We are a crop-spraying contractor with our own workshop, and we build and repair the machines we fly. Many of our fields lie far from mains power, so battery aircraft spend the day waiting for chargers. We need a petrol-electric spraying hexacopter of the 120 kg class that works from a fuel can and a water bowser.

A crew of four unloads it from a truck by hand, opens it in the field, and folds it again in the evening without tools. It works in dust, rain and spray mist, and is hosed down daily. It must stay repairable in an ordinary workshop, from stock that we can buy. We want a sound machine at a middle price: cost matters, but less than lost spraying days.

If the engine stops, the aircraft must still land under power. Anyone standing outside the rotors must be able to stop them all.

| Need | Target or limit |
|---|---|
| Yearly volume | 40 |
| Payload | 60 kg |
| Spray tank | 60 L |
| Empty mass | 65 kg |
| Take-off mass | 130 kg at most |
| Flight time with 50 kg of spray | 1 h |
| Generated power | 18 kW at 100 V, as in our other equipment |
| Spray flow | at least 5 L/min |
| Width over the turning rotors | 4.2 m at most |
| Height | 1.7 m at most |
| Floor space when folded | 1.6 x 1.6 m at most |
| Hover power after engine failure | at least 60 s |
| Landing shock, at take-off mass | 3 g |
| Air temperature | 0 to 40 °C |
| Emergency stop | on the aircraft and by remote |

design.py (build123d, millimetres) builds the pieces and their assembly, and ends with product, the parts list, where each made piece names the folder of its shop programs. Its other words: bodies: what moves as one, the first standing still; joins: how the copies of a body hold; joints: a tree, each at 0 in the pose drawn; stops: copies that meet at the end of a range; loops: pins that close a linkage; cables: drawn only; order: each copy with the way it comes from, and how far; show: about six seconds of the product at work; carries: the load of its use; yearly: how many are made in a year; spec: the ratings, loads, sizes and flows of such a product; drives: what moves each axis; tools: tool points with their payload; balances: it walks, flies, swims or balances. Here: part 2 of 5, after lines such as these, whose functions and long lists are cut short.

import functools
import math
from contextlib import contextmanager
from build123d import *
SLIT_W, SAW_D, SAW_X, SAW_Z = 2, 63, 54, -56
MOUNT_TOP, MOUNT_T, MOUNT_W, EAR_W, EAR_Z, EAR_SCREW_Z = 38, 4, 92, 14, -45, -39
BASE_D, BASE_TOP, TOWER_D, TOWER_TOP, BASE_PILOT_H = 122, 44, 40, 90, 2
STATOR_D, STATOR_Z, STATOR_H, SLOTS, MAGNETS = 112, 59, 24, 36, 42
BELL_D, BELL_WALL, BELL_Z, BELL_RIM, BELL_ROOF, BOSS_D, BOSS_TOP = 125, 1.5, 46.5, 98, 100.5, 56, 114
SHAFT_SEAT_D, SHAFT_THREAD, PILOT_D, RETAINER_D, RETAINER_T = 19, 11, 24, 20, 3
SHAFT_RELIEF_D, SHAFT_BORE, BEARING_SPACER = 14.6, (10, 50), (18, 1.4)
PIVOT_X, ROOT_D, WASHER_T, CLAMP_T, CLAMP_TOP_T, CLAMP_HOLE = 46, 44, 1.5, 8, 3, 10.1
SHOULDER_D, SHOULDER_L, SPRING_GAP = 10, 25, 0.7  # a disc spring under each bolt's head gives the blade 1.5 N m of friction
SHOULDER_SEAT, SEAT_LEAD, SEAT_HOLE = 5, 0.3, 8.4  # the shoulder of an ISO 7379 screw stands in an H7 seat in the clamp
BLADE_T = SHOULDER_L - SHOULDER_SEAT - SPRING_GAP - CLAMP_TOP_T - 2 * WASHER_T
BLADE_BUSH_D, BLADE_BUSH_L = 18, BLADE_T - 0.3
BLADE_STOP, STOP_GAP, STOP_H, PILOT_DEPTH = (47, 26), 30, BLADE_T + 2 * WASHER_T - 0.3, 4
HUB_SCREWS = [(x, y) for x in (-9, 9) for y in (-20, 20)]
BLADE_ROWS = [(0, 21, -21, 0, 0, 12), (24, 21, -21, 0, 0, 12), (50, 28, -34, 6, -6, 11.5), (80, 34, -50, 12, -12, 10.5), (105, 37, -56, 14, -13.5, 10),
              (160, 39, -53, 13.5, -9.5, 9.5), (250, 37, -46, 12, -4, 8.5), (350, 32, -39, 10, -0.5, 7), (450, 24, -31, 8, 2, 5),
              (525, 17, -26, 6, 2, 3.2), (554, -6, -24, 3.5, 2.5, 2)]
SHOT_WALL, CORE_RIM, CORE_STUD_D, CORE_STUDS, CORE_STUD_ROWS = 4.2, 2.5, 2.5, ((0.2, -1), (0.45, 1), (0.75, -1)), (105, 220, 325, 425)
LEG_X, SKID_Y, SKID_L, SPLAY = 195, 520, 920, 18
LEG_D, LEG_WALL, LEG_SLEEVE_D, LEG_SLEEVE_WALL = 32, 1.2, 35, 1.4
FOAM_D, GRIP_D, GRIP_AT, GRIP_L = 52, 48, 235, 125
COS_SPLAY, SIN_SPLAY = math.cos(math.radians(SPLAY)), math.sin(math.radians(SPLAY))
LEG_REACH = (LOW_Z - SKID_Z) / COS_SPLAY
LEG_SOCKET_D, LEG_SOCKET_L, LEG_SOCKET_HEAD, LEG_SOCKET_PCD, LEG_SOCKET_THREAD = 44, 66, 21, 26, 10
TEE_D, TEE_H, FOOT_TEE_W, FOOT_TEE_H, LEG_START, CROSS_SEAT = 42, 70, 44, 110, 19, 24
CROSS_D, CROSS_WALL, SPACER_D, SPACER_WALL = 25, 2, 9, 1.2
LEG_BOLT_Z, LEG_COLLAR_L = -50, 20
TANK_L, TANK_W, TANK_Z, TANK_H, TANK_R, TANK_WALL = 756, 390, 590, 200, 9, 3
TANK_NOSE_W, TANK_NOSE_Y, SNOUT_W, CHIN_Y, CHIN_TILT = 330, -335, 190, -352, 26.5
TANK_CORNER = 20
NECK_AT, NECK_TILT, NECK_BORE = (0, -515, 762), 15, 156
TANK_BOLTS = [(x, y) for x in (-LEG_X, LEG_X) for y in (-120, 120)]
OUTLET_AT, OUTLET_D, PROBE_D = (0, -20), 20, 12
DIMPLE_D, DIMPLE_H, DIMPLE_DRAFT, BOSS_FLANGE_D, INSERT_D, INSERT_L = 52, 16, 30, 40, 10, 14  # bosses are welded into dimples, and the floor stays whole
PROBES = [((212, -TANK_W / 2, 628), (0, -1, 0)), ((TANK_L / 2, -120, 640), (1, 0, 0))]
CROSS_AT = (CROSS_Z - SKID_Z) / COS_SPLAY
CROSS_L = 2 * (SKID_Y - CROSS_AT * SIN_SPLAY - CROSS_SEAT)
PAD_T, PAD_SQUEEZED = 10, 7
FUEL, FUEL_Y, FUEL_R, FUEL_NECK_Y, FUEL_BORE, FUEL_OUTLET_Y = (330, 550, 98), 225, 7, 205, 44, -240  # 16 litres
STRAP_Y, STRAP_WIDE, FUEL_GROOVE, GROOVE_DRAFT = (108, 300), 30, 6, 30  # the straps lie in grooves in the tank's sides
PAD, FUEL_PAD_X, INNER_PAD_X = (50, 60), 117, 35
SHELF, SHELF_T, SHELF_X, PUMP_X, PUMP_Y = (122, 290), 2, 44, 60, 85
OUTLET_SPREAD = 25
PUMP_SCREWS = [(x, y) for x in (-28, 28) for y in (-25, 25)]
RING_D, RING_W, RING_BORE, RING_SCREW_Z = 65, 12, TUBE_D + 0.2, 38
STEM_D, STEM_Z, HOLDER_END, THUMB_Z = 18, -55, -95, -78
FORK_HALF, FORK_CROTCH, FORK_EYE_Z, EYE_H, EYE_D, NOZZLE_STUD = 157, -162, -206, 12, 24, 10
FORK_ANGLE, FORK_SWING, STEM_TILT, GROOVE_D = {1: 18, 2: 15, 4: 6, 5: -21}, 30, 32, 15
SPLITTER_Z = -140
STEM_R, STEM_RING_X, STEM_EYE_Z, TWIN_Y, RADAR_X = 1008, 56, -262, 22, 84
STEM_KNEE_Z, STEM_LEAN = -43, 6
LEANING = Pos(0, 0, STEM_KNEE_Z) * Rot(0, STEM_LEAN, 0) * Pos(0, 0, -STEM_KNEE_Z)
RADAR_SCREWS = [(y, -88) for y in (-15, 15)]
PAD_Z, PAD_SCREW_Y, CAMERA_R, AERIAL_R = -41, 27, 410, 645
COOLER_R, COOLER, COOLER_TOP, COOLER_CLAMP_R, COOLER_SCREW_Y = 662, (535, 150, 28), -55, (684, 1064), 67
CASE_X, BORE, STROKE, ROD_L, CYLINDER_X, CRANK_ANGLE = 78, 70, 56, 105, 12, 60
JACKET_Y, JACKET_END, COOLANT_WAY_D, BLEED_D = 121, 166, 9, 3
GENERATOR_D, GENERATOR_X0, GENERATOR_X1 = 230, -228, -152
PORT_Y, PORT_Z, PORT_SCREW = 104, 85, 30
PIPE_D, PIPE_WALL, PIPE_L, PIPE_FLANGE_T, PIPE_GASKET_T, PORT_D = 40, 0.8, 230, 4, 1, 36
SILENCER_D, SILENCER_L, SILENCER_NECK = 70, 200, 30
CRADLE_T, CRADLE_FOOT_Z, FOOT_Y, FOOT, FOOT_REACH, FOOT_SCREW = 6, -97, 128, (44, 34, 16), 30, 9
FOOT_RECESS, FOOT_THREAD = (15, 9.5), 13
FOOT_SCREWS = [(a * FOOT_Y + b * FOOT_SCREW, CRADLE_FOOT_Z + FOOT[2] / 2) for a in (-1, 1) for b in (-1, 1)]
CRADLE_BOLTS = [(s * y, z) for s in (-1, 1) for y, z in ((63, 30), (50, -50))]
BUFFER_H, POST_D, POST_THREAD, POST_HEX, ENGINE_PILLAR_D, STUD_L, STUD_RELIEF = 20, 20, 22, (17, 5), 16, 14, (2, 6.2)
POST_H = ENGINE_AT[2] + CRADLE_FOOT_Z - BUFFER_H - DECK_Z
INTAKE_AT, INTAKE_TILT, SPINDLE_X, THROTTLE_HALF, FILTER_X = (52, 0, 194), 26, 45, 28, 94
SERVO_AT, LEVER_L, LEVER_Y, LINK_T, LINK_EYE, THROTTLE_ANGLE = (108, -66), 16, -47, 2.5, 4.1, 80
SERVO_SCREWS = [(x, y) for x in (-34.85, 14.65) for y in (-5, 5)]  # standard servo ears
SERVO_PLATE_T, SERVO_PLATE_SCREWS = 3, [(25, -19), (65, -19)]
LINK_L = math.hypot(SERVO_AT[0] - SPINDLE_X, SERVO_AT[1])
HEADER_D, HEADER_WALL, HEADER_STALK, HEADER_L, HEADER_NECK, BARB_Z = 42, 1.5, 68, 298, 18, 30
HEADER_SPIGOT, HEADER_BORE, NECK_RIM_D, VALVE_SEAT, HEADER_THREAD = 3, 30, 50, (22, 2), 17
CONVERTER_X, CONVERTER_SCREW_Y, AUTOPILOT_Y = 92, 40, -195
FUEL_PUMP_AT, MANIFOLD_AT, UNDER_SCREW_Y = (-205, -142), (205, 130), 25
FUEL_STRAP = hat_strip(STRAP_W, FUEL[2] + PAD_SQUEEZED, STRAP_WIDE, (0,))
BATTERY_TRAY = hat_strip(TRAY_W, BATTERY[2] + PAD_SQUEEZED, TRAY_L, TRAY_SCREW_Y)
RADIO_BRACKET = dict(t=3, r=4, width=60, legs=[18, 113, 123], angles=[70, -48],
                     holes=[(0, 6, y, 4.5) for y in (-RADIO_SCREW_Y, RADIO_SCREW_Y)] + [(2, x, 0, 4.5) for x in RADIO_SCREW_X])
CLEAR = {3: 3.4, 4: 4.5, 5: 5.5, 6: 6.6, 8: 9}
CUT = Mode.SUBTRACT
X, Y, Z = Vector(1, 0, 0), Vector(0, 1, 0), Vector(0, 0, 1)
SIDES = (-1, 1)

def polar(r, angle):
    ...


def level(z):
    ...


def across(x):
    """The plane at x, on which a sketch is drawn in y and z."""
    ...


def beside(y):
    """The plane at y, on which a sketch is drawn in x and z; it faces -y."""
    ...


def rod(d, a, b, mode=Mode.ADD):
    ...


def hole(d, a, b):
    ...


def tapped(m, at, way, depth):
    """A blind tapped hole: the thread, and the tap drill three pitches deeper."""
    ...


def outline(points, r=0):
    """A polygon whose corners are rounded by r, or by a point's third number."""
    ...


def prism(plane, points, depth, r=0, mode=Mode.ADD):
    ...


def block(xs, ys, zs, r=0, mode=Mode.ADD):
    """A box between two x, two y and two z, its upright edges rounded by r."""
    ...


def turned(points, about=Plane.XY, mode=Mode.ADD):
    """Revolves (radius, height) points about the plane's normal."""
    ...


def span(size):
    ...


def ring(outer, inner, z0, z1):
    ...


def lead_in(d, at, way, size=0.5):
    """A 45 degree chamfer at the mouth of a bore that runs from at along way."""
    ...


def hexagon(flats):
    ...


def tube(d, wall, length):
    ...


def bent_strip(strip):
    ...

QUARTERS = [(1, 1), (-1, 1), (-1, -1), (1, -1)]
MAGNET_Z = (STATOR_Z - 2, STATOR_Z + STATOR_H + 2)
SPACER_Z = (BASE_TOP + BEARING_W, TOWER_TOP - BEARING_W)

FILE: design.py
def make_bearing_spacer():
    """Stands between the inner rings. The lower one is backed while the shaft is pressed in, so no force passes through the balls."""
    return tube(*BEARING_SPACER, SPACER_Z[1] - SPACER_Z[0])


def make_retainer():
    return tube(RETAINER_D, (RETAINER_D - CLEAR[6]) / 2, RETAINER_T)


def make_stator():
    with BuildPart() as part:
        with BuildSketch(level(STATOR_Z)):
            Circle(STATOR_D / 2)
            Circle(TOWER_D / 2, mode=CUT)
            with PolarLocations(STATOR_D / 2 - 5, SLOTS):
                Rectangle(12, 3.6, mode=CUT)
            with PolarLocations(31.5, 8):
                Circle(8.5, mode=CUT)
        extrude(amount=STATOR_H)
    return part.part


def make_winding():
    with BuildPart() as part:
        ring(STATOR_D - 5, STATOR_D - 22, STATOR_Z - 5, STATOR_Z)
        with BuildSketch(level(STATOR_Z)):
            with PolarLocations(STATOR_D / 2 - 6.7, SLOTS):
                Rectangle(8, 3.5)
        extrude(amount=STATOR_H)
        ring(STATOR_D - 5, STATOR_D - 22, STATOR_Z + STATOR_H, STATOR_Z + STATOR_H + 5)
    return part.part


def make_magnet_ring():
    with BuildPart() as part:
        with BuildSketch(level(MAGNET_Z[0])):
            Circle(BELL_D / 2 - BELL_WALL - 0.05)
            Circle(STATOR_D / 2 + 0.5, mode=CUT)
            with PolarLocations(STATOR_D / 2 + 1.5, MAGNETS):
                Rectangle(3, 1.2, mode=CUT)
        extrude(amount=MAGNET_Z[1] - MAGNET_Z[0])
    return part.part


# ---------------------------------------------------------------- propeller

def clamp_outline(waist, middle):
    with BuildSketch() as shape:
        Rectangle(2 * PIVOT_X, waist)
        with GridLocations(2 * PIVOT_X, 0, 2, 1):
            Circle(ROOT_D / 2)
        if middle:
            Circle(middle / 2)
        fillet(shape.vertices().filter_by(lambda v: abs(abs(v.Y) - waist / 2) < 0.01), 7)
    return shape.sketch


def make_blade_clamp():
    """Its two posts end the swing of the blades. Its seats take their pull from the shoulders of the pivot bolts."""
    r = SHOULDER_D / 2
    with BuildPart() as part:
        extrude(clamp_outline(38, BOSS_D + 2), CLAMP_T, dir=Z)
        hole(PILOT_D + 0.15, (0, 0, 0), (0, 0, PILOT_DEPTH))
        for s in SIDES:
            block((s * STOP_GAP / 2, s * BLADE_STOP[0] / 2), span(BLADE_STOP[1]), (CLAMP_T, CLAMP_T + STOP_H), 1)
            hole(SEAT_HOLE, (s * PIVOT_X, 0, 0), (s * PIVOT_X, 0, CLAMP_T))
            turned([(0, -SHOULDER_SEAT), (r, -SHOULDER_SEAT), (r, -SEAT_LEAD), (r + SEAT_LEAD, 0), (0, 0)], Plane((s * PIVOT_X, 0, CLAMP_T)), CUT)
        for x, y in HUB_SCREWS:
            hole(CLEAR[5], (x, y, 0), (x, y, CLAMP_T))
    return part.part


def make_clamp_plate():
    with BuildPart() as part:
        with BuildSketch():
            add(clamp_outline(BLADE_STOP[1] + 2, 0))
            with GridLocations(2 * PIVOT_X, 0, 2, 1):
                Circle(CLAMP_HOLE / 2, mode=CUT)
        extrude(amount=CLAMP_TOP_T)
    return part.part


def make_blade_washer():
    return tube(ROOT_D - 2, (ROOT_D - 2 - 10.3) / 2, WASHER_T)


def make_blade_bush():
    """Spreads the blade's pull, 7.5 kN at full speed, over its eye."""
    return tube(BLADE_BUSH_D, (BLADE_BUSH_D - CLAMP_HOLE) / 2, BLADE_BUSH_L)


def blade_stations():
    """The blade's rows at close steps, on curves that do not overshoot them."""
    rows = BLADE_ROWS
    rates = [[(v - u) / (b[0] - a[0]) for u, v in zip(a, b)] for a, b in zip(rows, rows[1:])]
    slopes = [rates[0], *([2 * p * q / (p + q) if p * q > 0 else 0 for p, q in zip(a, b)] for a, b in zip(rates, rates[1:])), rates[-1]]
    for a, b, p, q in zip(rows, rows[1:], slopes, slopes[1:]):
        h = b[0] - a[0]
        count = max(2, round(h / 26))
        for t in (k / count for k in range(count)):
            yield [(1 + 2 * t) * (1 - t) ** 2 * u + t * (1 - t) ** 2 * h * du + t * t * (3 - 2 * t) * v + t * t * (t - 1) * h * dv for u, v, du, dv in zip(a, b, p, q)]
    yield list(rows[-1])


FOIL_SHARES = [(1 - math.cos(math.pi * k / 8)) / 2 for k in range(9)]


def aerofoil(row, s, side, hand):
    """The point at the share s of the chord, on the upper side (1), the lower (-1) or the camber line (0)."""
    x, lead, trail, z_lead, z_trail, thick = row
    foil = min(max((x - 24) / 70, 0), 1)
    shape = (1 - foil) * 2 * math.sqrt(s * (1 - s)) + foil * 3.5 * math.sqrt(s) * (1 - s) ** 2
    camber = foil * 0.14 * (lead - trail) * s * (1 - s)
    return Vector(x, hand * (lead + (trail - lead) * s), z_lead + (z_trail - z_lead) * s + camber + side * (shape * thick / 2 + 0.5 * s * s))


def blade_root(r, half):
    """The drafted eye, bored for its bush."""
    turned([(0, -half), (r - 0.012 * half, -half), (r, 0), (r - 0.012 * half, half), (0, half)])
    hole(BLADE_BUSH_D + 0.2, (0, 0, -BLADE_T), (0, 0, BLADE_T))


@functools.cache
def blade_body(hand):
    """Solid, as such blades are."""
    sections = []
    for row in blade_stations():
        points = [aerofoil(row, s, 1, hand) for s in FOIL_SHARES[:0:-1]] + [aerofoil(row, s, -1, hand) for s in FOIL_SHARES]
        sections.append(Face(Wire([Edge.make_spline(points, parameters=list(range(len(points)))), Edge.make_line(points[-1], points[0])])))
    with BuildPart() as part:
        loft(sections)
        blade_root(ROOT_D / 2, BLADE_T / 2)
    return part.part


def core_span(row):
    """The shares of the chord between which the core lies, or None where the blade is thin enough without it."""
    thick = [k / 500 for k in range(500) if (aerofoil(row, k / 500, 1, 1) - aerofoil(row, k / 500, -1, 1)).Z > SHOT_WALL]
    rim = CORE_RIM / (row[1] - row[2])
    return (max(rim, thick[0] / 2), min(thick[-1], 1 - rim)) if thick else None


@functools.cache
def core_body(hand):
    sections = []
    for row in filter(core_span, blade_stations()):
        front, back = core_span(row)
        upper, lower = ([aerofoil(row, front + (back - front) * s, side / 3, hand) for s in FOIL_SHARES] for side in (1, -1))
        skins = [Edge.make_spline(points, parameters=list(range(len(points)))) for points in (upper, lower[::-1])]
        sections.append(Face(Wire([skins[0], Edge.make_line(upper[-1], lower[-1]), skins[1], Edge.make_line(lower[0], upper[0])])))
    with BuildPart() as part:
        loft(sections)
        blade_root(ROOT_D / 2 - CORE_RIM, BLADE_T / 6)
    return part.part


def core_studs(hand):
    """They stand out past the blade's faces."""
    with BuildPart() as studs:
        for row in (row for row in blade_stations() if round(row[0]) in CORE_STUD_ROWS):
            front, back = core_span(row)
            for share, side in CORE_STUDS:
                foot = aerofoil(row, front + (back - front) * share, 0, hand)
                turned([(0, 0), (CORE_STUD_D / 2, 0), (CORE_STUD_D / 2 - 0.3, 7), (0, 7)], Plane(foot, z_dir=Z * side))
    return studs.part


def blade(hand):
    body, core, studs = blade_body(hand), core_body(hand), core_studs(hand)
    with BuildPart() as part:
        add(body)
        add(studs, mode=CUT)
        add(core, mode=CUT)
    return part.part


def blade_core(hand):
    body, core, studs = blade_body(hand), core_body(hand), core_studs(hand)
    with BuildPart() as part:
        add(studs)
        add(body, mode=Mode.INTERSECT)
        add(core)
    return part.part


def make_left_blade():
    return blade(-1)


def make_right_blade():
    return blade(1)


def make_left_blade_core():
    return blade_core(-1)


def make_right_blade_core():
    return blade_core(1)


# ---------------------------------------------------------------- landing gear

LEG_L = LEG_REACH - LEG_SOCKET_HEAD - LEG_START
LEG_SLEEVE_L = LEG_REACH - LEG_SOCKET_HEAD - CROSS_AT - TEE_H / 2
LEG_SOCKET_FACE = Plane((0, 0, 0), x_dir=X, z_dir=(0, -SIN_SPLAY, COS_SPLAY))
LEG_SOCKET_BORE = LEG_SLEEVE_D + 0.1


def make_leg_socket():
    with BuildPart() as part:
        turned([(0, 9), (LEG_SOCKET_D / 2, 9), (LEG_SOCKET_D / 2, -LEG_SOCKET_HEAD - 6), (LEG_SOCKET_D / 2 - 1.5, -LEG_SOCKET_HEAD - 10), (LEG_SOCKET_D / 2 - 1.5, -LEG_SOCKET_L),
                (LEG_SOCKET_BORE / 2 + 0.5, -LEG_SOCKET_L), (LEG_SOCKET_BORE / 2, 0.5 - LEG_SOCKET_L), (LEG_SOCKET_BORE / 2, -LEG_SOCKET_HEAD), (0, -LEG_SOCKET_HEAD)])
        split(bisect_by=LEG_SOCKET_FACE, keep=Keep.BOTTOM)
        for a in range(0, 360, 90):
            tapped(5, LEG_SOCKET_FACE.from_local_coords(polar(LEG_SOCKET_PCD / 2, a)), -LEG_SOCKET_FACE.z_dir, LEG_SOCKET_THREAD)
        hole(CLEAR[5], (0, -LEG_SOCKET_D, LEG_BOLT_Z), (0, LEG_SOCKET_D, LEG_BOLT_Z))
    return part.part


def bolted_tube(d, wall, length):
    """Its top stands in a leg socket, on the cross bolt."""
    z = length + LEG_SOCKET_HEAD + LEG_BOLT_Z
    with BuildPart() as part:
        ring(d, d - 2 * wall, 0, length)
        hole(CLEAR[5], (0, -d, z), (0, d, z))
    return part.part


def make_leg():
    return bolted_tube(LEG_D, LEG_WALL, LEG_L)


def make_leg_sleeve():
    return bolted_tube(LEG_SLEEVE_D, LEG_SLEEVE_WALL, LEG_SLEEVE_L)


def make_leg_collar():
    """The tee stands on it, with the weight of the tank"""
    return tube(LEG_SLEEVE_D, LEG_SLEEVE_WALL, LEG_COLLAR_L)


def make_skid():
    return tube(LEG_D, LEG_WALL, SKID_L)


def make_cross_tube():
    with BuildPart() as part:
        ring(CROSS_D, CROSS_D - 2 * CROSS_WALL, *span(CROSS_L))
        for _, y in TANK_BOLTS[:2]:
            hole(SPACER_D + 0.2, (0, -CROSS_D, y), (0, CROSS_D, y))
    return part.part


def make_tank_spacer():
    """Keeps the tank's bolt from crushing the cross tube"""
    return tube(SPACER_D, SPACER_WALL, CROSS_D)


SKID_FOAM_L = SKID_L / 2 + 2 - LEG_X - FOOT_TEE_W / 2
TEE_EAR_Y, TEE_EAR_W = -TEE_D / 2 - 5, 16


def make_skid_sleeve():
    return tube(FOAM_D, (FOAM_D - LEG_D) / 2, SKID_FOAM_L)


def make_leg_grip():
    return tube(GRIP_D, (GRIP_D - LEG_D) / 2, GRIP_L)


def tee_pinch(z, slit):
    """Ears, slit and bolt hole of a tee's clamp on the leg."""
    prism(across(-TEE_EAR_W / 2), [(-TEE_D / 2 + 3, z - 9), (TEE_EAR_Y - 6, z - 9, 5), (TEE_EAR_Y - 6, z + 9, 5), (-TEE_D / 2 + 3, z + 9)], TEE_EAR_W)
    block(span(SLIT_W), (-TEE_D, 0), slit, mode=CUT)
    hole(CLEAR[4], (-TEE_EAR_W, TEE_EAR_Y, z), (TEE_EAR_W, TEE_EAR_Y, z))


def make_leg_tee():
    """Moulded glass-filled nylon in larger lots. Its branch lies level when the leg leans."""
    branch = Vector(0, COS_SPLAY, SIN_SPLAY)
    with BuildPart() as part:
        rod(TEE_D, (0, 0, -TEE_H / 2), (0, 0, TEE_H / 2))
        rod(CROSS_D + 10, (0, 0, 0), branch * 62)
        hole(CROSS_D + 0.2, branch * CROSS_SEAT, branch * 62)
        hole(LEG_D + 0.2, (0, 0, -TEE_H), (0, 0, TEE_H))
        tee_pinch(0, span(TEE_H))
    return part.part


def make_foot_tee():
    with BuildPart() as part:
        rod(TEE_D + 1, (-FOOT_TEE_W / 2, 0, 0), (FOOT_TEE_W / 2, 0, 0))
        rod(TEE_D - 1, (0, 0, 0), (0, 0, FOOT_TEE_H))
        hole(LEG_D + 0.2, (-FOOT_TEE_W, 0, 0), (FOOT_TEE_W, 0, 0))
        hole(LEG_D + 0.2, (0, 0, LEG_START), (0, 0, FOOT_TEE_H))
        tee_pinch(FOOT_TEE_H - 14, (45, FOOT_TEE_H))
    return part.part


# ---------------------------------------------------------------- tanks

NECK = Plane(NECK_AT, x_dir=X, z_dir=(0, -math.sin(math.radians(NECK_TILT)), math.cos(math.radians(NECK_TILT))))


@functools.cache
def spray_tank_body(inset):
    """The tank's outside, or with an inset the room in it: a slab, a nose between the legs, and the snout that carries the lid."""
    x, y, nose, front, half = TANK_L / 2 - inset, TANK_W / 2 - inset, TANK_NOSE_W / 2 - inset, TANK_NOSE_Y + inset, SNOUT_W / 2 - inset
    z0, z1, tip, out, into = TANK_Z + inset, TANK_Z + TANK_H - inset, NECK_AT[1] - half, TANK_CORNER - inset, TANK_CORNER + inset
    side = [(x, y, out), (x, -y, out), (nose, -y, into), (nose, front, out), (half, front, into), (half, tip, half - 4)]
    roof, chin = NECK.offset(-inset).origin, (CHIN_Y, TANK_Z + inset / math.cos(math.radians(CHIN_TILT)))
    fall, rise, far = math.tan(math.radians(NECK_TILT)), math.tan(math.radians(CHIN_TILT)), tip - 5
    profile = [(TANK_W, z0), (TANK_W, z1), (roof.Y + (z1 - roof.Z) / fall, z1, 60 - inset), (far, roof.Z - (roof.Y - far) * fall),
               (far, chin[1] + (chin[0] - far) * rise), (chin[0] + (chin[1] - z0) / rise, z0, 60 - inset)]
    with BuildPart() as part:
        prism(level(z0), side + [(-p[0], *p[1:]) for p in side[::-1]], z1 - z0)
        prism(across(-TANK_L), profile, 2 * TANK_L, mode=Mode.INTERSECT)
        wall_edges = [edge for face in part.faces() if abs(face.normal_at().Z) < 0.5 for edge in face.edges()]
        fillet([edge for edge in wall_edges if abs(edge.tangent_at(0.5).Z) < 0.9], TANK_R - inset)
        rim, flare = DIMPLE_D / 2 + inset * math.tan(math.radians(45 - DIMPLE_DRAFT / 2)), math.tan(math.radians(DIMPLE_DRAFT))
        for p in TANK_BOLTS:
            turned([(0, DIMPLE_H), (rim, DIMPLE_H, 6 + inset), (rim + DIMPLE_H * flare, 0, TANK_R - inset), (rim + DIMPLE_H, 0), (rim + DIMPLE_H, -1), (0, -1)], Plane((*p, z0)), CUT)
    return part.part


# at, looking in, diameter
TANK_HOLES = [(NECK.origin, -NECK.z_dir, NECK_BORE), ((*OUTLET_AT, TANK_Z), Z, OUTLET_D), *[(at, -Vector(way), PROBE_D) for at, way in PROBES]]
FUEL_HOLES = [((0, FUEL_NECK_Y, FUEL[2]), -Z, FUEL_BORE), ((-FUEL[0] / 2, FUEL_OUTLET_Y, 22), X, PROBE_D), ((-FUEL[0] / 2, FUEL_OUTLET_Y, 78), X, PROBE_D),
              ((FUEL[0] / 2, FUEL_OUTLET_Y, 40), -X, PROBE_D)]


def hollow_tank(body, holes):
    with BuildPart() as part:
        add(body(0))
        add(body(TANK_WALL), mode=CUT)
        for at, way, d in holes:
            hole(d, Vector(at) - way, Vector(at) + way * (TANK_WALL + 2))
    return part.part


def make_spray_tank():
    return hollow_tank(spray_tank_body, TANK_HOLES)


def fuel_tank_body(inset):
    x, end, out, into = FUEL[0] / 2 - inset, FUEL[1] / 2 - inset, FUEL_R + 0.5 - inset, 3 + inset
    half, flare = STRAP_WIDE / 2 + 2 + inset * math.tan(math.radians(45 - GROOVE_DRAFT / 2)), FUEL_GROOVE * math.tan(math.radians(GROOVE_DRAFT))
    groove = [(x, -half - flare, out), (x - FUEL_GROOVE, -half, into), (x - FUEL_GROOVE, half, into), (x, half + flare, out)]
    side = [(x, -end, TANK_CORNER - inset), *[(p[0], p[1] + y - FUEL_Y, p[2]) for y in STRAP_Y for p in groove], (x, end, TANK_CORNER - inset)]
    with BuildPart() as part:
        prism(level(inset), side + [(-p[0], *p[1:]) for p in side[::-1]], FUEL[2] - 2 * inset)
        fillet(part.faces().filter_by(Plane.XY).edges(), FUEL_R - inset)
    return part.part


def make_fuel_tank():
    return hollow_tank(fuel_tank_body, FUEL_HOLES)


def make_fuel_strap():
    return bent_strip(FUEL_STRAP)


def make_battery_tray():
    return bent_strip(BATTERY_TRAY)


def make_radio_bracket():
    return bent_strip(RADIO_BRACKET)


def make_foam_pad():
    with BuildPart() as part:
        block(span(PAD[0]), span(PAD[1]), (0, PAD_T), 5)
    return part.part


def make_shelf():
    """Hangs under a cross tube; one carries the pumps, the other the flow meters and the height radar."""
    with BuildPart() as part:
        with BuildSketch():
            with Locations((SHELF_X, 0)):
                RectangleRounded(*SHELF, 12)
            with Locations(*[(0, y) for _, y in TANK_BOLTS[:2]]):
                Circle(CLEAR[6] / 2, mode=CUT)
            with Locations(*[(PUMP_X + x, s * PUMP_Y + y) for s in SIDES for x, y in PUMP_SCREWS]):
                Circle(CLEAR[4] / 2, mode=CUT)
            with Locations((SHELF_X + 6, 0)):
                RectangleRounded(70, 84, 12, mode=CUT)
        extrude(amount=SHELF_T)
    return part.part


# ---------------------------------------------------------------- nozzle stems and arm fittings

def arm_ring(x):
    """The outside of a split ring round an arm tube."""
    rod(RING_D, (x - RING_W / 2, 0, 0), (x + RING_W / 2, 0, 0))
    prism(beside(TEE_EAR_W / 2), [(x - RING_W / 2, 0), (x + RING_W / 2, 0), (x + RING_W / 2, RING_SCREW_Z + 6, 4), (x - RING_W / 2, RING_SCREW_Z + 6, 4)], TEE_EAR_W)


def arm_ring_bore(x):
    hole(RING_BORE, (x - RING_W, 0, 0), (x + RING_W, 0, 0))
    block((x - RING_W, x + RING_W), span(SLIT_W), (0, RING_D), mode=CUT)
    hole(CLEAR[4], (x, -RING_D, RING_SCREW_Z), (x, RING_D, RING_SCREW_Z))


def make_arm_clamp():
    half = PAD_SCREW_Y + 5
    with BuildPart() as part:
        arm_ring(0)
        prism(across(-RING_W / 2), [(-half + 4, -10), (-half, -27, 4), (-half, PAD_Z, 1), (half, PAD_Z, 1), (half, -27, 4), (half - 4, -10)], RING_W)
        arm_ring_bore(0)
        for s in SIDES:
            hole(2.8, (0, s * PAD_SCREW_Y, PAD_Z), (0, s * PAD_SCREW_Y, PAD_Z + 12))
    return part.part


def make_radiator_clamp():
    half, top = COOLER[1] / 2, COOLER_TOP + 6
    with BuildPart() as part:
        arm_ring(0)
        prism(across(-RING_W / 2), [(-20, -20), (-20, top, 8), (-half, top, 2), (-half, COOLER_TOP), (half, COOLER_TOP), (half, top, 2), (20, top, 8), (20, -20)], RING_W)
        arm_ring_bore(0)
        for s in SIDES:
            hole(CLEAR[4], (0, s * COOLER_SCREW_Y, COOLER_TOP), (0, s * COOLER_SCREW_Y, top))
    return part.part


HOLDER_W, HOLDER_D, THUMB_BOSS, STEM_SHORT, FORK_W = 24, 28, 19, 2, 18


def make_stem_holder():
    """Straddles the motor mount's ears, and tilts inward on its bolt for transport. The fork plugs into it, and a thumb screw holds it."""
    seat = EAR_SCREW_Z - EAR_Z
    knee, slope = seat * math.tan(math.radians(STEM_TILT / 2)), math.tan(math.radians(STEM_TILT))
    with BuildPart() as part:
        prism(beside(HOLDER_W / 2), [(-11, STEM_Z + 2), (11, STEM_Z + 2), (7, EAR_SCREW_Z + 7, 6), (-7, EAR_SCREW_Z + 7, 6)], HOLDER_W)
        turned([(0, EAR_Z - 4), (HOLDER_D / 2 + 3, EAR_Z - 4), (HOLDER_D / 2 + 3, STEM_Z), (HOLDER_D / 2, STEM_Z - 5), (HOLDER_D / 2 - 1, HOLDER_END), (0, HOLDER_END)])
        prism(beside(EAR_W / 2 + 0.1), [(20, 0), (20, EAR_Z), (knee, EAR_Z), (knee - 22, EAR_Z - 22 * slope), (knee - 22, 0)], EAR_W + 0.2, mode=CUT)
        rod(12, (0, 0, THUMB_Z), (0, -THUMB_BOSS, THUMB_Z))
        hole(STEM_D + 0.4, (0, 0, STEM_Z - STEM_SHORT), (0, 0, HOLDER_END))
        lead_in(STEM_D + 0.4, (0, 0, HOLDER_END), Z, 1)
        hole(5, (0, 0, THUMB_Z), (0, -THUMB_BOSS, THUMB_Z))
        hole(CLEAR[5], (0, -HOLDER_W, EAR_SCREW_Z), (0, HOLDER_W, EAR_SCREW_Z))
    return part.part


def make_nozzle_fork():
    """The thumb screw bears in a groove of its stem, whose ends limit the swivel."""
    tip, eye, wide, top = FORK_HALF - 4, FORK_EYE_Z, FORK_W, -STEM_SHORT - 0.2
    half = [(tip, eye + EYE_H), (STEM_D / 2 + 1, FORK_CROTCH + 10, 14), (STEM_D / 2 - 1, HOLDER_END - STEM_Z - 6)]
    lower = [(-tip, eye), (-tip + 22, eye, 20), (0, FORK_CROTCH - 11, 30), (tip - 22, eye, 20), (tip, eye)]
    with BuildPart() as part:
        prism(beside(wide / 2), lower + half + [(-p[0], *p[1:]) for p in half[::-1]], wide)
        channel = [(tip - 22, eye - 1), (tip - 22, eye + EYE_H + 2), (0, FORK_CROTCH + 8, 10), (22 - tip, eye + EYE_H + 2), (22 - tip, eye - 1)]  # open below
        prism(beside(wide / 2 - 2.5), channel, wide - 5, mode=CUT)
        turned([(0, top), (STEM_D / 2 - 1, top), (STEM_D / 2, top - 1), (STEM_D / 2, HOLDER_END - STEM_Z - 2), (13, HOLDER_END - STEM_Z - 4), (13, HOLDER_END - STEM_Z - 10), (0, HOLDER_END - STEM_Z - 10)])
        with BuildSketch(level(THUMB_Z - STEM_Z - 2.2)):
            apex = Vector(0, 2 / math.sin(math.radians(FORK_SWING)))
            Polygon(apex, *[apex + polar(20, s * FORK_SWING - 90) for s in SIDES], align=None)
            Circle(GROOVE_D / 2, mode=CUT)
        extrude(amount=4.4, mode=CUT)
        for s in SIDES:
            rod(EYE_D, (s * FORK_HALF, 0, eye), (s * FORK_HALF, 0, eye + EYE_H))
            hole(EYE_D - 4, (s * FORK_HALF, 0, eye + EYE_H), (s * FORK_HALF, 0, eye + 2 * EYE_H))
            hole(NOZZLE_STUD + 0.4, (s * FORK_HALF, 0, eye), (s * FORK_HALF, 0, eye + EYE_H))
        hole(5, (0, wide / 2, SPLITTER_Z), (0, -2, SPLITTER_Z))
    return part.part


def make_side_stem():
    """Two rings on the arm carry a twin nozzle head and, on a tab, the obstacle radar."""
    top, under, eye = -RING_D / 2 + 2, STEM_KNEE_Z, STEM_EYE_Z
    with BuildPart() as part:
        for x in (0, STEM_RING_X):
            arm_ring(x)
        prism(beside(8), [(-9, top), (RADAR_X - 20, top), (RADAR_X - 20, under + 7), (RADAR_X, under + 7, 4), (RADAR_X, -80), (RADAR_X - 6, -80), (RADAR_X - 6, under - 4, 8),
                          (9, under, 16), (4, -85), (-13, -85)], 16)
        prism(across(RADAR_X - 6), [(-22, -56), (22, -56), (22, -100), (-22, -100)], 6, 5)
        with BuildSketch(Plane(LEANING * Pos(0, 0, eye))):
            SlotCenterToCenter(2 * TWIN_Y, EYE_D, rotation=90)
        extrude(amount=EYE_H)
        with Locations(LEANING):
            rod(15.5, (0, 0, under), (0, 0, eye))
            for s in SIDES:
                hole(NOZZLE_STUD + 0.4, (0, s * TWIN_Y, eye), (0, s * TWIN_Y, eye + EYE_H))
            with Locations((-6, 0, SPLITTER_Z)):
                Box(4, 10, 16)
            hole(5, (-8, 0, SPLITTER_Z), (2, 0, SPLITTER_Z))
        for x in (0, STEM_RING_X):
            arm_ring_bore(x)
        for y, z in RADAR_SCREWS:
            hole(CLEAR[4], (RADAR_X - 6, y, z), (RADAR_X, y, z))
    return part.part


def make_nozzle_body():
    """Anti-drip body; its diaphragm cap looks along x."""
    with BuildPart() as part:
        turned([(2.5, EYE_H + 8), (NOZZLE_STUD / 2, EYE_H + 8), (NOZZLE_STUD / 2, 0), (11, 0), (11, -6), (8, -8), (8, -18), (10, -20), (10, -52), (8, -52), (8, -64), (2.5, -64)])
        turned([(0, 6), (11, 6), (11, 14), (15, 14), (15, 26, 2), (7, 26), (7, 38, 2), (0, 38)], Plane((0, 0, -34), z_dir=X))
    return part.part


def make_nozzle_cap():
    with BuildPart() as part:
        turned([(8, -56), (13, -56), (15, -60), (15, -70, 2), (6, -72), (5, -78), (0.8, -78), (2.5, -64), (8, -64)])
        for s in SIDES:
            block(span(3), (s * 13, s * 19), (-70, -58), 1)
    return part.part


INLET_PORT = Axis((-14, 0, 21), (-14, 0, 8))


def make_nozzle_inlet():
    with BuildPart() as part:
        turned([(0, 0), (8, 0), (8, 9), (7, 10), (7, 19, 3), (0, 19)])
        rod(12, INLET_PORT.position - INLET_PORT.direction * 16, INLET_PORT.position)
        hole(8.2, INLET_PORT.position - INLET_PORT.direction * 16, INLET_PORT.position)
        hole(NOZZLE_STUD, (0, 0, 0), (0, 0, 9))
        hole(5, (0, 0, 0), (0, 0, 14))
    return part.part


def make_splitter():
    """Push-in tee on a peg: in from above, out to both sides."""
    with BuildPart() as part:
        rod(5, (0, -9, 0), (0, 4, 0))
        rod(15, (0, 7.5, -16), (0, 7.5, 16))
        rod(14, (-20, 7.5, -12), (20, 7.5, -12))
        hole(8.2, (0, 7.5, -12), (0, 7.5, 16))
        hole(8.2, (-20, 7.5, -12), (20, 7.5, -12))
    return part.part


def make_thumb_screw():
    with BuildPart() as part:
        turned([(0, 0), (1.6, 0), (2, 0.4), (2, 16), (4, 16), (4, 20), (8, 20), (8, 24), (0, 24)])
    return part.part


def make_radiator():
    length, width, thick = COOLER
    with BuildPart() as part:
        prism(beside(width / 2), [(0, 0, 4), (length, 0, 4), (length, -thick, 10), (0, -thick, 10)], width)
        with BuildSketch() as cells:
            for x, run in ((36, 352), (416, 92)):
                with Locations((x + run / 2, 0)), GridLocations(0, 11, 1, 11):
                    Rectangle(run, 7)
        extrude(amount=-5, mode=CUT)
        extrude(level(-thick) * cells.sketch, 5, mode=CUT)
        for s in SIDES:
            rod(15, (8, s * 56, -2), (8, s * 56, 26))
            rod(12, (8, s * 56, 18), (-22, s * 56, 18))
            for r in COOLER_CLAMP_R:
                hole(4, (r - COOLER_R, s * COOLER_SCREW_Y, 0), (r - COOLER_R, s * COOLER_SCREW_Y, -10))
    return part.part


def pad_flange():
    block(span(16), span(2 * PAD_SCREW_Y + 10), (0, -3), 5)
    for s in SIDES:
        hole(4, (0, s * PAD_SCREW_Y, 0), (0, s * PAD_SCREW_Y, -3))


def make_camera():
    with BuildPart() as part:
        pad_flange()
        prism(beside(7), [(-8, -2), (8, -2), (36, -45), (2, -45)], 14)
        turned([(0, -8), (17, -8), (23, 0), (23, 36), (20, 44), (14, 44), (14, 41), (0, 43)], Plane((0, 0, -58), z_dir=X))
    return part.part


def make_stub_aerial():
    with BuildPart() as part:
        pad_flange()
        turned([(0, -3), (8, -3), (17, -8), (17, -42), (14.5, -45), (14.5, -92, 3), (0, -92)])
    return part.part


def boxed_unit(size, r, threads=(), m=4):
    """A cased unit that stands on z = 0, with blind threads in its underside."""
    with BuildPart() as part:
        block(span(size[0]), span(size[1]), (0, size[2]), r)
        chamfer(part.edges().group_by(Axis.Z)[-1], 2)
        for x, y in threads:
            hole(m, (x, y, 0), (x, y, 10))
    return part.part


def finned_unit(size, threads=()):
    length, width, high = size
    with BuildPart() as part:
        add(boxed_unit(size, 5, threads))
        with BuildSketch(level(high)):
            with GridLocations(8, 0, int(length / 8) - 1, 1):
                Rectangle(5, width)
        extrude(amount=-7, mode=CUT)
    return part.part


PAIR = {"radar": [(-15, 0), (15, 0)], "meter": [(-28, 0), (28, 0)], "under": [(0, -UNDER_SCREW_Y), (0, UNDER_SCREW_Y)], "radio": [(-35, 0), (35, 0)],
        "converter": [(0, -CONVERTER_SCREW_Y), (0, CONVERTER_SCREW_Y)]}


def make_obstacle_radar():
    return boxed_unit((66, 76, 18), 6, PAIR["radar"])


def make_height_radar():
    return boxed_unit((76, 76, 18), 8, PUMP_SCREWS)

def make_radio():
    with BuildPart() as part:
        add(boxed_unit((104, 58, 16), 8, PAIR["radio"]))
        turned([(0, 14), (38, 14), (44, 22, 3), (44, 40, 6), (30, 50, 6), (0, 50)], Plane((8, 0, 0)))
    return part.part


def make_spray_pump():
    """Diaphragm pump on its foot; the ribbed head looks along y."""
    with BuildPart() as part:
        add(boxed_unit((72, 66, 14), 5, PUMP_SCREWS))
        rod(62, (0, -70, 42), (0, 45, 42))
        prism(beside(84), [(sx * 43, 48 + sz * 43) for sx, sz in QUARTERS], 42, 16)
        for s in SIDES:
            rod(8, (-30, 84, 48 - 30 * s), (30, 84, 48 + 30 * s))
            rod(12, (s * 40, 64, 48), (s * 56, 64, 48))
    return part.part


def make_flow_meter():
    with BuildPart() as part:
        add(boxed_unit((68, 22, 12), 4, PAIR["meter"]))
        rod(36, (0, 0, 4), (0, 0, 30))
        rod(11, (-40, 0, 20), (40, 0, 20))
    return part.part


def make_manifold():
    with BuildPart() as part:
        add(boxed_unit((22, 66, 26), 4, PAIR["under"]))
        for y in (-20, 0, 20):
            rod(13, (8, y, 16), (22, y, 16))
        rod(15, (0, 0, 24), (0, 0, 38))
    return part.part


def make_fuel_pump():
    with BuildPart() as part:
        add(boxed_unit((26, 66, 12), 4, PAIR["under"]))
        rod(38, (0, -42, 28), (0, 42, 28))
        rod(6.5, (0, -56, 28), (0, 0, 28))  # in, out and back to the tank
        rod(6.5, (0, 30, 28), (33, 30, 28))
        rod(6.5, (0, -20, 28), (-33, -20, 28))
    return part.part


def lid_ring(bore, thread, flange, high):
    with BuildPart() as part:
        turned([(bore / 2 - 3, -TANK_WALL), (bore / 2 - 0.5, -TANK_WALL), (bore / 2 - 0.5, 0), (flange / 2, 0), (flange / 2, 4), (thread / 2, 4), (thread / 2, high), (bore / 2 - 3, high)])
    return part.part


def make_tank_ring():
    return lid_ring(NECK_BORE, 165, 170, 38)


def make_tank_lid():
    """Ribbed lid with a vent, on an S165 x 7 thread."""
    with BuildPart() as part:
        turned([(82.5, 8), (106, 8), (106, 13), (98, 14), (95, 44, 5), (44, 46), (43, 55, 2), (0, 56), (0, 38), (82.5, 38)])
        for k in range(12):
            prism(Plane(Rot(0, 0, 30 * k) * beside(2.5).location), [(90, 10), (105, 10), (100, 45, 2), (90, 45)], 5)
        block(span(6), span(64), (54, 58), 2)
    return part.part


def make_fuel_ring():
    return lid_ring(FUEL_BORE, 50, 60, 26)


def make_fuel_cap():
    with BuildPart() as part:
        turned([(25, 10), (30, 10), (29, 32, 3), (0, 32), (0, 26), (25, 26)])
    return part.part


OUTLET_PORTS = [Axis(polar(34, s * OUTLET_SPREAD) + Z * 22, polar(1, s * OUTLET_SPREAD)) for s in (1, -1)]


def make_tank_outlet():
    """One port for each pump"""
    with BuildPart() as part:
        turned([(0, -TANK_WALL), (OUTLET_D / 2, -TANK_WALL), (OUTLET_D / 2, 0), (20, 0), (20, 5), (16, 5), (16, 44, 4), (0, 44)])
        for port in OUTLET_PORTS:
            rod(12, port.position - port.direction * 22, port.position)
        hole(OUTLET_D - 4, (0, 0, -12), (0, 0, 40))
        for port in OUTLET_PORTS:
            hole(9, port.position - port.direction * 30, port.position)
    return part.part


def make_level_sensor():
    """The lip of its seal snaps behind the tank's wall"""
    r, lip = PROBE_D / 2, -TANK_WALL - 0.4
    with BuildPart() as part:
        turned([(0, -30), (r - 1, -30), (r - 1, lip - 6), (r + 0.4, lip - 0.5), (r + 0.4, lip), (r, lip), (r, 0), (0, 0)])
        prism(Plane.XY, [(-13, -22), (13, -22), (9, 24), (-9, 24)], 14, 3)
    return part.part


BARB = [(PROBE_D / 2, 0), (7.5, 0), (7.5, 4), (3, 4), (3, 10), (3.6, 10), (2.8, 16), (2, 16)]


def make_hose_barb():
    """The lip of its bush snaps behind the tank's wall"""
    r, lip = PROBE_D / 2, -TANK_WALL - 0.4
    with BuildPart() as part:
        turned([(2, lip - 12), (3.2, lip - 12), (3.2, lip - 4), (r - 1, lip - 4), (r + 0.4, lip - 0.5), (r + 0.4, lip), (r, lip), *BARB])
    return part.part


def make_header_barb():
    with BuildPart() as part:
        turned([(2, -4), (PROBE_D / 2, -4), *BARB])
    return part.part


def make_tank_boss():
    with BuildPart() as part:
        turned([(INSERT_D / 2, 0), (11, 0), (12, DIMPLE_H - 4), (BOSS_FLANGE_D / 2, DIMPLE_H - 3), (BOSS_FLANGE_D / 2, DIMPLE_H), (0, DIMPLE_H), (0, INSERT_L + 0.5), (INSERT_D / 2, INSERT_L + 0.5)])
    return part.part


def make_tank_insert():
    with BuildPart() as part:
        rod(INSERT_D, (0, 0, 0), (0, 0, INSERT_L + 0.5))
        hole(6, (0, 0, 0), (0, 0, INSERT_L))
    return part.part


# ---------------------------------------------------------------- generator set

CRANK_PIN = Vector(0, math.cos(math.radians(CRANK_ANGLE)), math.sin(math.radians(CRANK_ANGLE))) * (STROKE / 2)
WRIST_Y = CRANK_PIN.Y + math.sqrt(ROD_L ** 2 - CRANK_PIN.Z ** 2)


def cylinder_axis(s):
    return Plane((-s * CYLINDER_X, 0, 0), z_dir=Y * s)


GALLERY = [(100, -28, 28), (60, -28, 28), (60, -55, 55), (-29, -55, 55), (-29, -125, 55)]
CROWN = {s: (-s * CYLINDER_X, s * 125, 52) for s in SIDES}  # the top of each water jacket
CROSS_BLEED = [CROWN[-1], (38, -115, 58), (38, -90, 37), (38, 55, 37), (16, 55, 37), (16, 125, 37)]  # round the exhaust port and over a main bearing


def upper_port(s):
    """The end of the spigot on a cylinder's upper boss."""
    way = Vector(-1, 2 * s).normalized()
    return Axis(Vector(-54 - s * CYLINDER_X, s * 125, 59) + way * 26, way)


def drillings(d, *way):
    """A passage of straight holes, joined by a ball at each corner."""
    for a, b in zip(way, way[1:]):
        hole(d, a, b)
    with Locations(*way[1:-1]):
        Sphere(d / 2 + 0.2, mode=CUT)


def make_engine():
    """Crankcase, two water-jacketed cylinders with their heads, reed block, intake elbow and the ribbed nose for the generator.
    The near upper port is the end of a gallery from the pump, and has no way into the jacket. The near jacket bleeds into the far one, and that through its upper port."""
    with BuildPart() as part:
        prism(across(-CASE_X), [(sy * 74, sz * 70) for sy, sz in QUARTERS], 2 * CASE_X, 22)
        rod(100, (GENERATOR_X1, 0, 0), (100, 0, 0))
        rod(50, (-200, 0, 0), (GENERATOR_X1, 0, 0))
        rod(156, (GENERATOR_X1, 0, 0), (GENERATOR_X1 + 8, 0, 0))
        for a in range(0, 360, 60):
            p = polar(56, a + 30)
            rod(22, (GENERATOR_X1, p.X, p.Y), (-CASE_X - 37, p.X, p.Y))
        for s in SIDES:
            x = -s * CYLINDER_X
            turned([(0, 60), (54, 60), (54, 84), (58, 88), (58, 150), (60, 150), (60, 172, 6), (48, 196, 30), (19, 207), (18, 216), (0, 216)], cylinder_axis(s))
            block((x - 40, x + 40), (s * PORT_Y - 28, s * PORT_Y + 28), (30, PORT_Z), 14)
            rod(26, (x + 12, s * 196, -8), (x + 12, s * 196, -62))  # coolant out of the head
            rod(12, (x + 12, s * 196, -60), (x + 12, s * 196, -78))
            rod(22, (x - 20, s * 125, 48), (x - 62, s * 125, 62))
            port = upper_port(s)
            rod(12 if s < 0 else 6.5, port.position - port.direction * 26, port.position)
            rod(20, (x - 26, s * 152, -40), (x - 26, s * 152, -56))  # coolant into the jacket
            rod(12, (x - 26, s * 152, -56), (x - 26, s * 152, -72))
        rod(18, *GALLERY[-2:])
        block((-24, 56), span(84), (60, 122), 12)
        block((-32, 64), span(100), (112, 122), 10)
        rod(56, (15, 0, 120), (15, 0, 135))
        bend = INTAKE_AT[2] - 135
        revolve(Face(Wire.make_circle(28, Plane((15, 0, 135)))), Axis((15 + bend / math.cos(math.radians(INTAKE_TILT)), 0, 135), Y), 90 - INTAKE_TILT)
        hole(100, (-32, 0, 0), (32, 0, 0))
        hole(52, (-47, 0, 0), (47, 0, 0))
        hole(25.4, (-200, 0, 0), (100, 0, 0))
        for s in SIDES:
            x = -s * CYLINDER_X
            turned([(0, 0), (BORE / 2 + 0.05, 0), (BORE / 2 + 0.05, 165), (14, 176), (0, 176)], cylinder_axis(s), CUT)
            turned([(42, JACKET_Y), (53, JACKET_Y), (53, JACKET_END), (42, JACKET_END)], cylinder_axis(s), CUT)
            hole(COOLANT_WAY_D, (x - 26, s * 152, -72), (x - 26, s * 152, -40))  # into the jacket and out through the head
            drillings(COOLANT_WAY_D, (x + 12, s * 163, -46), (x + 12, s * 196, -28), (x + 12, s * 196, -78))
            hole(PORT_D, (x, s * 90, 20), (x, s * PORT_Y, PORT_Z + 4))
            for side in SIDES:
                hole(6, (x + side * PORT_SCREW, s * PORT_Y, PORT_Z), (x + side * PORT_SCREW, s * PORT_Y, PORT_Z - 14))
            for y, z in CRADLE_BOLTS:
                hole(8, (s * CASE_X, y, z), (s * (CASE_X - 16), y, z))
        block((-14, 30), span(60), (40, 110), 8, CUT)
        port = upper_port(-1)
        way = [*GALLERY, port.position - port.direction * 26, port.position]
        for a, b in zip(way, way[1:]):
            hole(COOLANT_WAY_D, a, b)
        port = upper_port(1)
        drillings(BLEED_D, *CROSS_BLEED)
        drillings(BLEED_D, CROWN[1], port.position - port.direction * 26, port.position)
    return part.part


def make_crankshaft():
    with BuildPart() as part:
        for x0, x1 in ((-212, -30), (30, 100)):
            rod(25, (x0, 0, 0), (x1, 0, 0))
        for x0, x1 in ((-30, -21), (-3, 3), (21, 30)):
            rod(84, (x0, 0, 0), (x1, 0, 0))
        for s in SIDES:
            rod(22, CRANK_PIN * s - X * (s * 3), CRANK_PIN * s - X * (s * 21))
    return part.part


def make_connecting_rod():
    with BuildPart() as part:
        block(span(8), (0, ROD_L), span(14))
        for y, outer, inner in ((0, 34, 22.1), (ROD_L, 24, 16.1)):
            rod(outer, (-8.8, y, 0), (8.8, y, 0))
            hole(inner, (-9, y, 0), (9, y, 0))
    return part.part


def make_piston():
    with BuildPart() as part:
        turned([(31, -25), (BORE / 2, -25), (BORE / 2, 29), (0, 31), (0, 24), (31, 22)], Plane((0, 0, 0), z_dir=Y))
        rod(16, (-33, 0, 0), (33, 0, 0))
    return part.part


def make_main_bearing():
    return tube(52, 13.45, 15)


def make_generator_housing():
    r, x0, x1 = GENERATOR_D / 2, GENERATOR_X0, GENERATOR_X1
    with BuildPart() as part:
        turned([(25, x1), (r - 12, x1), (r, x1 - 5), (r, x0 + 2), (r - 2, x0), (r - 30, x0), (r - 30, x0 + 3), (r - 3, x0 + 3), (r - 3, x1 - 7), (r - 12, x1 - 3), (25, x1 - 3)], Plane.YZ)
        with BuildSketch(across(x0 + 5)):
            with PolarLocations(r, 18):
                Rectangle(12, 31)
        extrude(amount=8, mode=CUT)
    return part.part


def make_generator_stator():
    with BuildPart() as part:
        with BuildSketch(across(-200)):
            Circle(85)
            Circle(25, mode=CUT)
            with PolarLocations(76, 24):
                Rectangle(22, 5, mode=CUT)
            with PolarLocations(44, 6):
                Circle(14, mode=CUT)
        extrude(amount=34)
    return part.part


def make_generator_rotor():
    with BuildPart() as part:
        turned([(12.5, -212), (94, -212), (94, -163), (86, -163), (86, -208), (22, -208), (22, -202), (12.5, -202)], Plane.YZ)
    return part.part


def make_coolant_pump():
    with BuildPart() as part:
        turned([(13, 100), (42, 100), (42, 132), (46, 132), (46, 140, 2), (0, 140), (0, 102), (13, 102)], Plane.YZ)
        rod(16, (118, 0, -20), (118, 42, -20))
        rod(12, (118, 42, -20), (118, 58, -20))
    return part.part


def make_ignition_coil():
    with BuildPart() as part:
        block((66, 94), span(64), (70, 118), 4)
        block((72, 94), span(36), (118, 142), 3)
    return part.part


def make_coil_plug():
    with BuildPart() as part:
        block((70, 90), (-44, -32), (78, 112), 3)
    return part.part


def make_plug_cap():
    with BuildPart() as part:
        turned([(0, 216), (10, 216), (10, 236), (8, 246, 3), (0, 246)])
    return part.part


def make_throttle_body():
    """In the intake's own frame: x runs against the air, from the elbow to the filter."""
    half = THROTTLE_HALF
    with BuildPart() as part:
        turned([(0, 0), (32, 0), (32, 10), (27, 10), (27, FILTER_X + 16), (0, FILTER_X + 16)], Plane.YZ)
        block((16, 76), span(2 * half), (-30, 30), 4)
        turned([(0, 28), (30, 28), (30, 50, 3), (22, 60, 8), (0, 62)], Plane((SPINDLE_X + 6, 0, 0)))
        rod(16, (24, 0, 20), (-6, 0, 58))  # injector
        rod(6.5, (9, 0, 39), (9, 22, 39))
        hole(42, (0, 0, 0), (FILTER_X + 16, 0, 0))
        hole(8.1, (SPINDLE_X, -half, 0), (SPINDLE_X, half - 2, 0))
        for x, z in SERVO_PLATE_SCREWS:
            hole(4, (x, -half, z), (x, 10 - half, z))
    return part.part


def lever(hub):
    with BuildSketch(beside(LEVER_Y + 3)) as shape:
        SlotCenterPoint((LEVER_L / 2, 0), (0, 0), hub)
        with Locations((LEVER_L, 0)):
            Circle(1.5, mode=CUT)
    extrude(shape.sketch, 3)


def make_throttle_spindle():
    with BuildPart() as part:
        rod(8, (0, LEVER_Y + 3, 0), (0, THROTTLE_HALF - 2.2, 0))
        rod(40.6, (-0.6, 0, 0), (0.6, 0, 0))
        lever(10)
    return part.part


SERVO_Y = -THROTTLE_HALF - SERVO_PLATE_T


def make_servo():
    with BuildPart() as part:
        block((-30.3, 10.1), (SERVO_Y - 10, SERVO_Y + 26.7), span(20))
        block((-37.35, 17.15), (SERVO_Y - 2.5, SERVO_Y), span(20))
        rod(13, (0, SERVO_Y - 10, 0), (0, SERVO_Y - 11.6, 0))
        hole(6, (0, SERVO_Y - 8, 0), (0, SERVO_Y - 11.6, 0))
        for x, z in SERVO_SCREWS:
            hole(3.4, (x, SERVO_Y, z), (x, SERVO_Y - 2.5, z))
    return part.part


def make_servo_horn():
    with BuildPart() as part:
        rod(5.9, (0, SERVO_Y - 8, 0), (0, LEVER_Y + 3, 0))
        lever(10)
    return part.part


def make_servo_plate():
    """Drawn flat in the intake's x and z."""
    sx, sz = SERVO_AT
    with BuildPart() as part:
        with BuildSketch():
            add(outline([(17, -11), (17, -28), (sx - 44, sz - 16), (sx + 23, sz - 16), (sx + 23, sz + 16), (84, sz + 20), (74, -11)], 5))
            with Locations((sx - 10.1, sz)):
                Rectangle(40.9, 20.5, mode=CUT)
            with Locations(*SERVO_PLATE_SCREWS):
                Circle(CLEAR[4] / 2, mode=CUT)
            with Locations(*[(sx + x, sz + z) for x, z in SERVO_SCREWS]):
                Circle(1.5, mode=CUT)
        extrude(amount=SERVO_PLATE_T)
    return part.part


def make_throttle_link():
    with BuildPart() as part:
        with BuildSketch():
            SlotCenterPoint((LINK_L / 2, 0), (0, 0), 10)
            with Locations((0, 0), (LINK_L, 0)):
                Circle(LINK_EYE / 2, mode=CUT)
        extrude(amount=LINK_T)
    return part.part


def make_air_filter():
    with BuildPart() as part:
        turned([(27, 0), (32, 0), (32, 14), (42, 16), (42, 24), (39, 24), (30, 100), (32, 100), (32, 109, 3), (0, 111), (0, 104), (25, 104), (34, 20), (27, 16)])
        for k in range(20):
            rod(5, (*tuple(polar(39.5, 18 * k))[:2], 22), (*tuple(polar(29.5, 18 * k))[:2], 102))
    return part.part


def make_cradle_plate():
    foot, reach = CRADLE_FOOT_Z, FOOT_Y + FOOT[1] / 2
    half = [(reach - 44, foot, 3), (reach, foot, 3), (reach, foot + 22, 12), (77, 50, 6), (52, 50, 3), (52, 0)]
    with BuildPart() as part:
        with BuildSketch():
            add(outline([(60, foot + 26, 20), *half, *[(-p[0], *p[1:]) for p in half[::-1]], (-60, foot + 26, 20)]))
            Circle(52, mode=CUT)
            with Locations(*CRADLE_BOLTS):
                Circle(CLEAR[8] / 2, mode=CUT)
            with Locations((-88, -42), (88, -42)):
                Circle(14, mode=CUT)
            with Locations(*FOOT_SCREWS):
                Circle(CLEAR[5] / 2, mode=CUT)
        extrude(amount=CRADLE_T)
    return part.part


def make_engine_foot():
    length, width, high = FOOT
    with BuildPart() as part:
        prism(Plane.XY, [(0, -width / 2), (length, -width / 2, 14), (length, width / 2, 14), (0, width / 2)], high)
        hole(CLEAR[8], (FOOT_REACH, 0, 0), (FOOT_REACH, 0, high))
        hole(FOOT_RECESS[0], (FOOT_REACH, 0, FOOT_RECESS[1]), (FOOT_REACH, 0, high))
        for s in SIDES:
            tapped(5, (0, s * FOOT_SCREW, high / 2), X, FOOT_THREAD)
    return part.part


def stud_end():
    """The M8 stud under a post, with its relief."""
    width, d = STUD_RELIEF
    return [(0, -STUD_L), (3.2, -STUD_L), (4, 0.8 - STUD_L), (4, -width), (d / 2, -width), (d / 2, 0)]


def make_engine_post():
    with BuildPart() as part:
        turned([*stud_end(), (POST_D / 2, 0), (POST_D / 2, POST_H), (0, POST_H)])
        with BuildSketch(level(POST_H)):
            Circle(POST_D)
            Polygon(*hexagon(POST_HEX[0]), align=None, mode=CUT)
        extrude(amount=-POST_HEX[1], mode=CUT)
        tapped(8, (0, 0, POST_H), -Z, POST_THREAD)
    return part.part


def make_buffer():
    with BuildPart() as part:
        turned([(0, -20), (4, -20), (4, 0), (15, 0), (15, 2), (14, 4), (14, BUFFER_H - 4), (15, BUFFER_H - 2), (15, BUFFER_H), (4, BUFFER_H), (4, BUFFER_H - 7), (0, BUFFER_H - 7)])
    return part.part


def make_exhaust_pipe():
    return tube(PIPE_D, PIPE_WALL, PIPE_L)


def make_silencer():
    """Straight-through, drawn with its packing as one solid. Its neck is clamped round the pipe, and its core stands on the pipe's end."""
    neck, core, r = PIPE_D / 2 + 0.1, PIPE_D / 2 - PIPE_WALL, SILENCER_D / 2
    with BuildPart() as part:
        turned([(neck, 0), (neck + 2, 0), (neck + 2, SILENCER_NECK), (r, SILENCER_NECK + 8), (r, SILENCER_L - 8), (neck + 2, SILENCER_L), (core, SILENCER_L),
                (core, SILENCER_NECK), (neck, SILENCER_NECK)])
    return part.part


def port_plate(bore, thick):
    with BuildPart() as part:
        with BuildSketch():
            add(outline([(-PORT_SCREW - 9, -13), (-12, -27), (12, -27), (PORT_SCREW + 9, -13), (PORT_SCREW + 9, 13), (12, 27), (-12, 27), (-PORT_SCREW - 9, 13)], 10))
            Circle(bore / 2, mode=CUT)
            with GridLocations(2 * PORT_SCREW, 0, 2, 1):
                Circle(CLEAR[6] / 2, mode=CUT)
        extrude(amount=thick)
    return part.part


def make_exhaust_flange():
    return port_plate(PIPE_D + 0.2, PIPE_FLANGE_T)


def make_exhaust_gasket():
    """Soft copper"""
    return port_plate(PORT_D + 1, PIPE_GASKET_T)


HEADER_FIT = HEADER_D / 2 - HEADER_WALL - 0.1


def make_header_foot():
    with BuildPart() as part:
        turned([(0, 0), (POST_D / 2 - 1, 0), (POST_D / 2, 1), (POST_D / 2, HEADER_STALK - 5), (HEADER_D / 2, HEADER_STALK - 5), (HEADER_D / 2, HEADER_STALK), (HEADER_FIT, HEADER_STALK),
                (HEADER_FIT, HEADER_STALK + HEADER_SPIGOT), (0, HEADER_STALK + HEADER_SPIGOT)])
        tapped(6, (0, 0, 0), Z, HEADER_THREAD)
    return part.part


def make_header_tube():
    with BuildPart() as part:
        ring(HEADER_D, HEADER_D - 2 * HEADER_WALL, 0, HEADER_L)
        hole(PROBE_D, (0, 0, BARB_Z), (HEADER_D, 0, BARB_Z))
    return part.part


OVERFLOW = Axis((0, 0, 8), polar(1, -20))


def make_header_neck():
    """Bayonet neck: two notches in its rim pass the cap's lugs, and the overflow leaves between the valve's seat and the top. Its cams are drawn flat"""
    seat_d, seat_z = VALVE_SEAT
    with BuildPart() as part:
        turned([(seat_d / 2, -HEADER_SPIGOT), (HEADER_FIT, -HEADER_SPIGOT), (HEADER_FIT, 0), (HEADER_D / 2, 0), (HEADER_D / 2, 2), (HEADER_BORE / 2 + 2, 4), (HEADER_BORE / 2 + 2, HEADER_NECK - 3),
                (NECK_RIM_D / 2, HEADER_NECK - 3), (NECK_RIM_D / 2, HEADER_NECK), (HEADER_BORE / 2, HEADER_NECK), (HEADER_BORE / 2, seat_z), (seat_d / 2, seat_z)])
        for s in SIDES:
            block((s * 21, s * NECK_RIM_D), span(13), (HEADER_NECK - 3, HEADER_NECK), mode=CUT)
        rod(6, OVERFLOW.position + OVERFLOW.direction * 16, OVERFLOW.position + OVERFLOW.direction * 28)
        hole(4, OVERFLOW.position, OVERFLOW.position + OVERFLOW.direction * 28)
    return part.part


def make_header_cap():
    """Drawn locked, with its lugs under the rim and its valve on the seat."""
    seat, skirt = VALVE_SEAT[1] - HEADER_NECK, NECK_RIM_D / 2 + 0.1
    with BuildPart() as part:
        turned([(skirt, -4), (28, -4), (28, 4, 2), (14, 7), (0, 7), (0, seat), (13.5, seat), (13.5, seat + 3), (7, seat + 3), (7, 0), (skirt, 0)])
        block(span(70), span(16), (1, 4), 6)
        for s in SIDES:
            block(span(11), (s * 22, s * 27), (-4, -3))
    return part.part
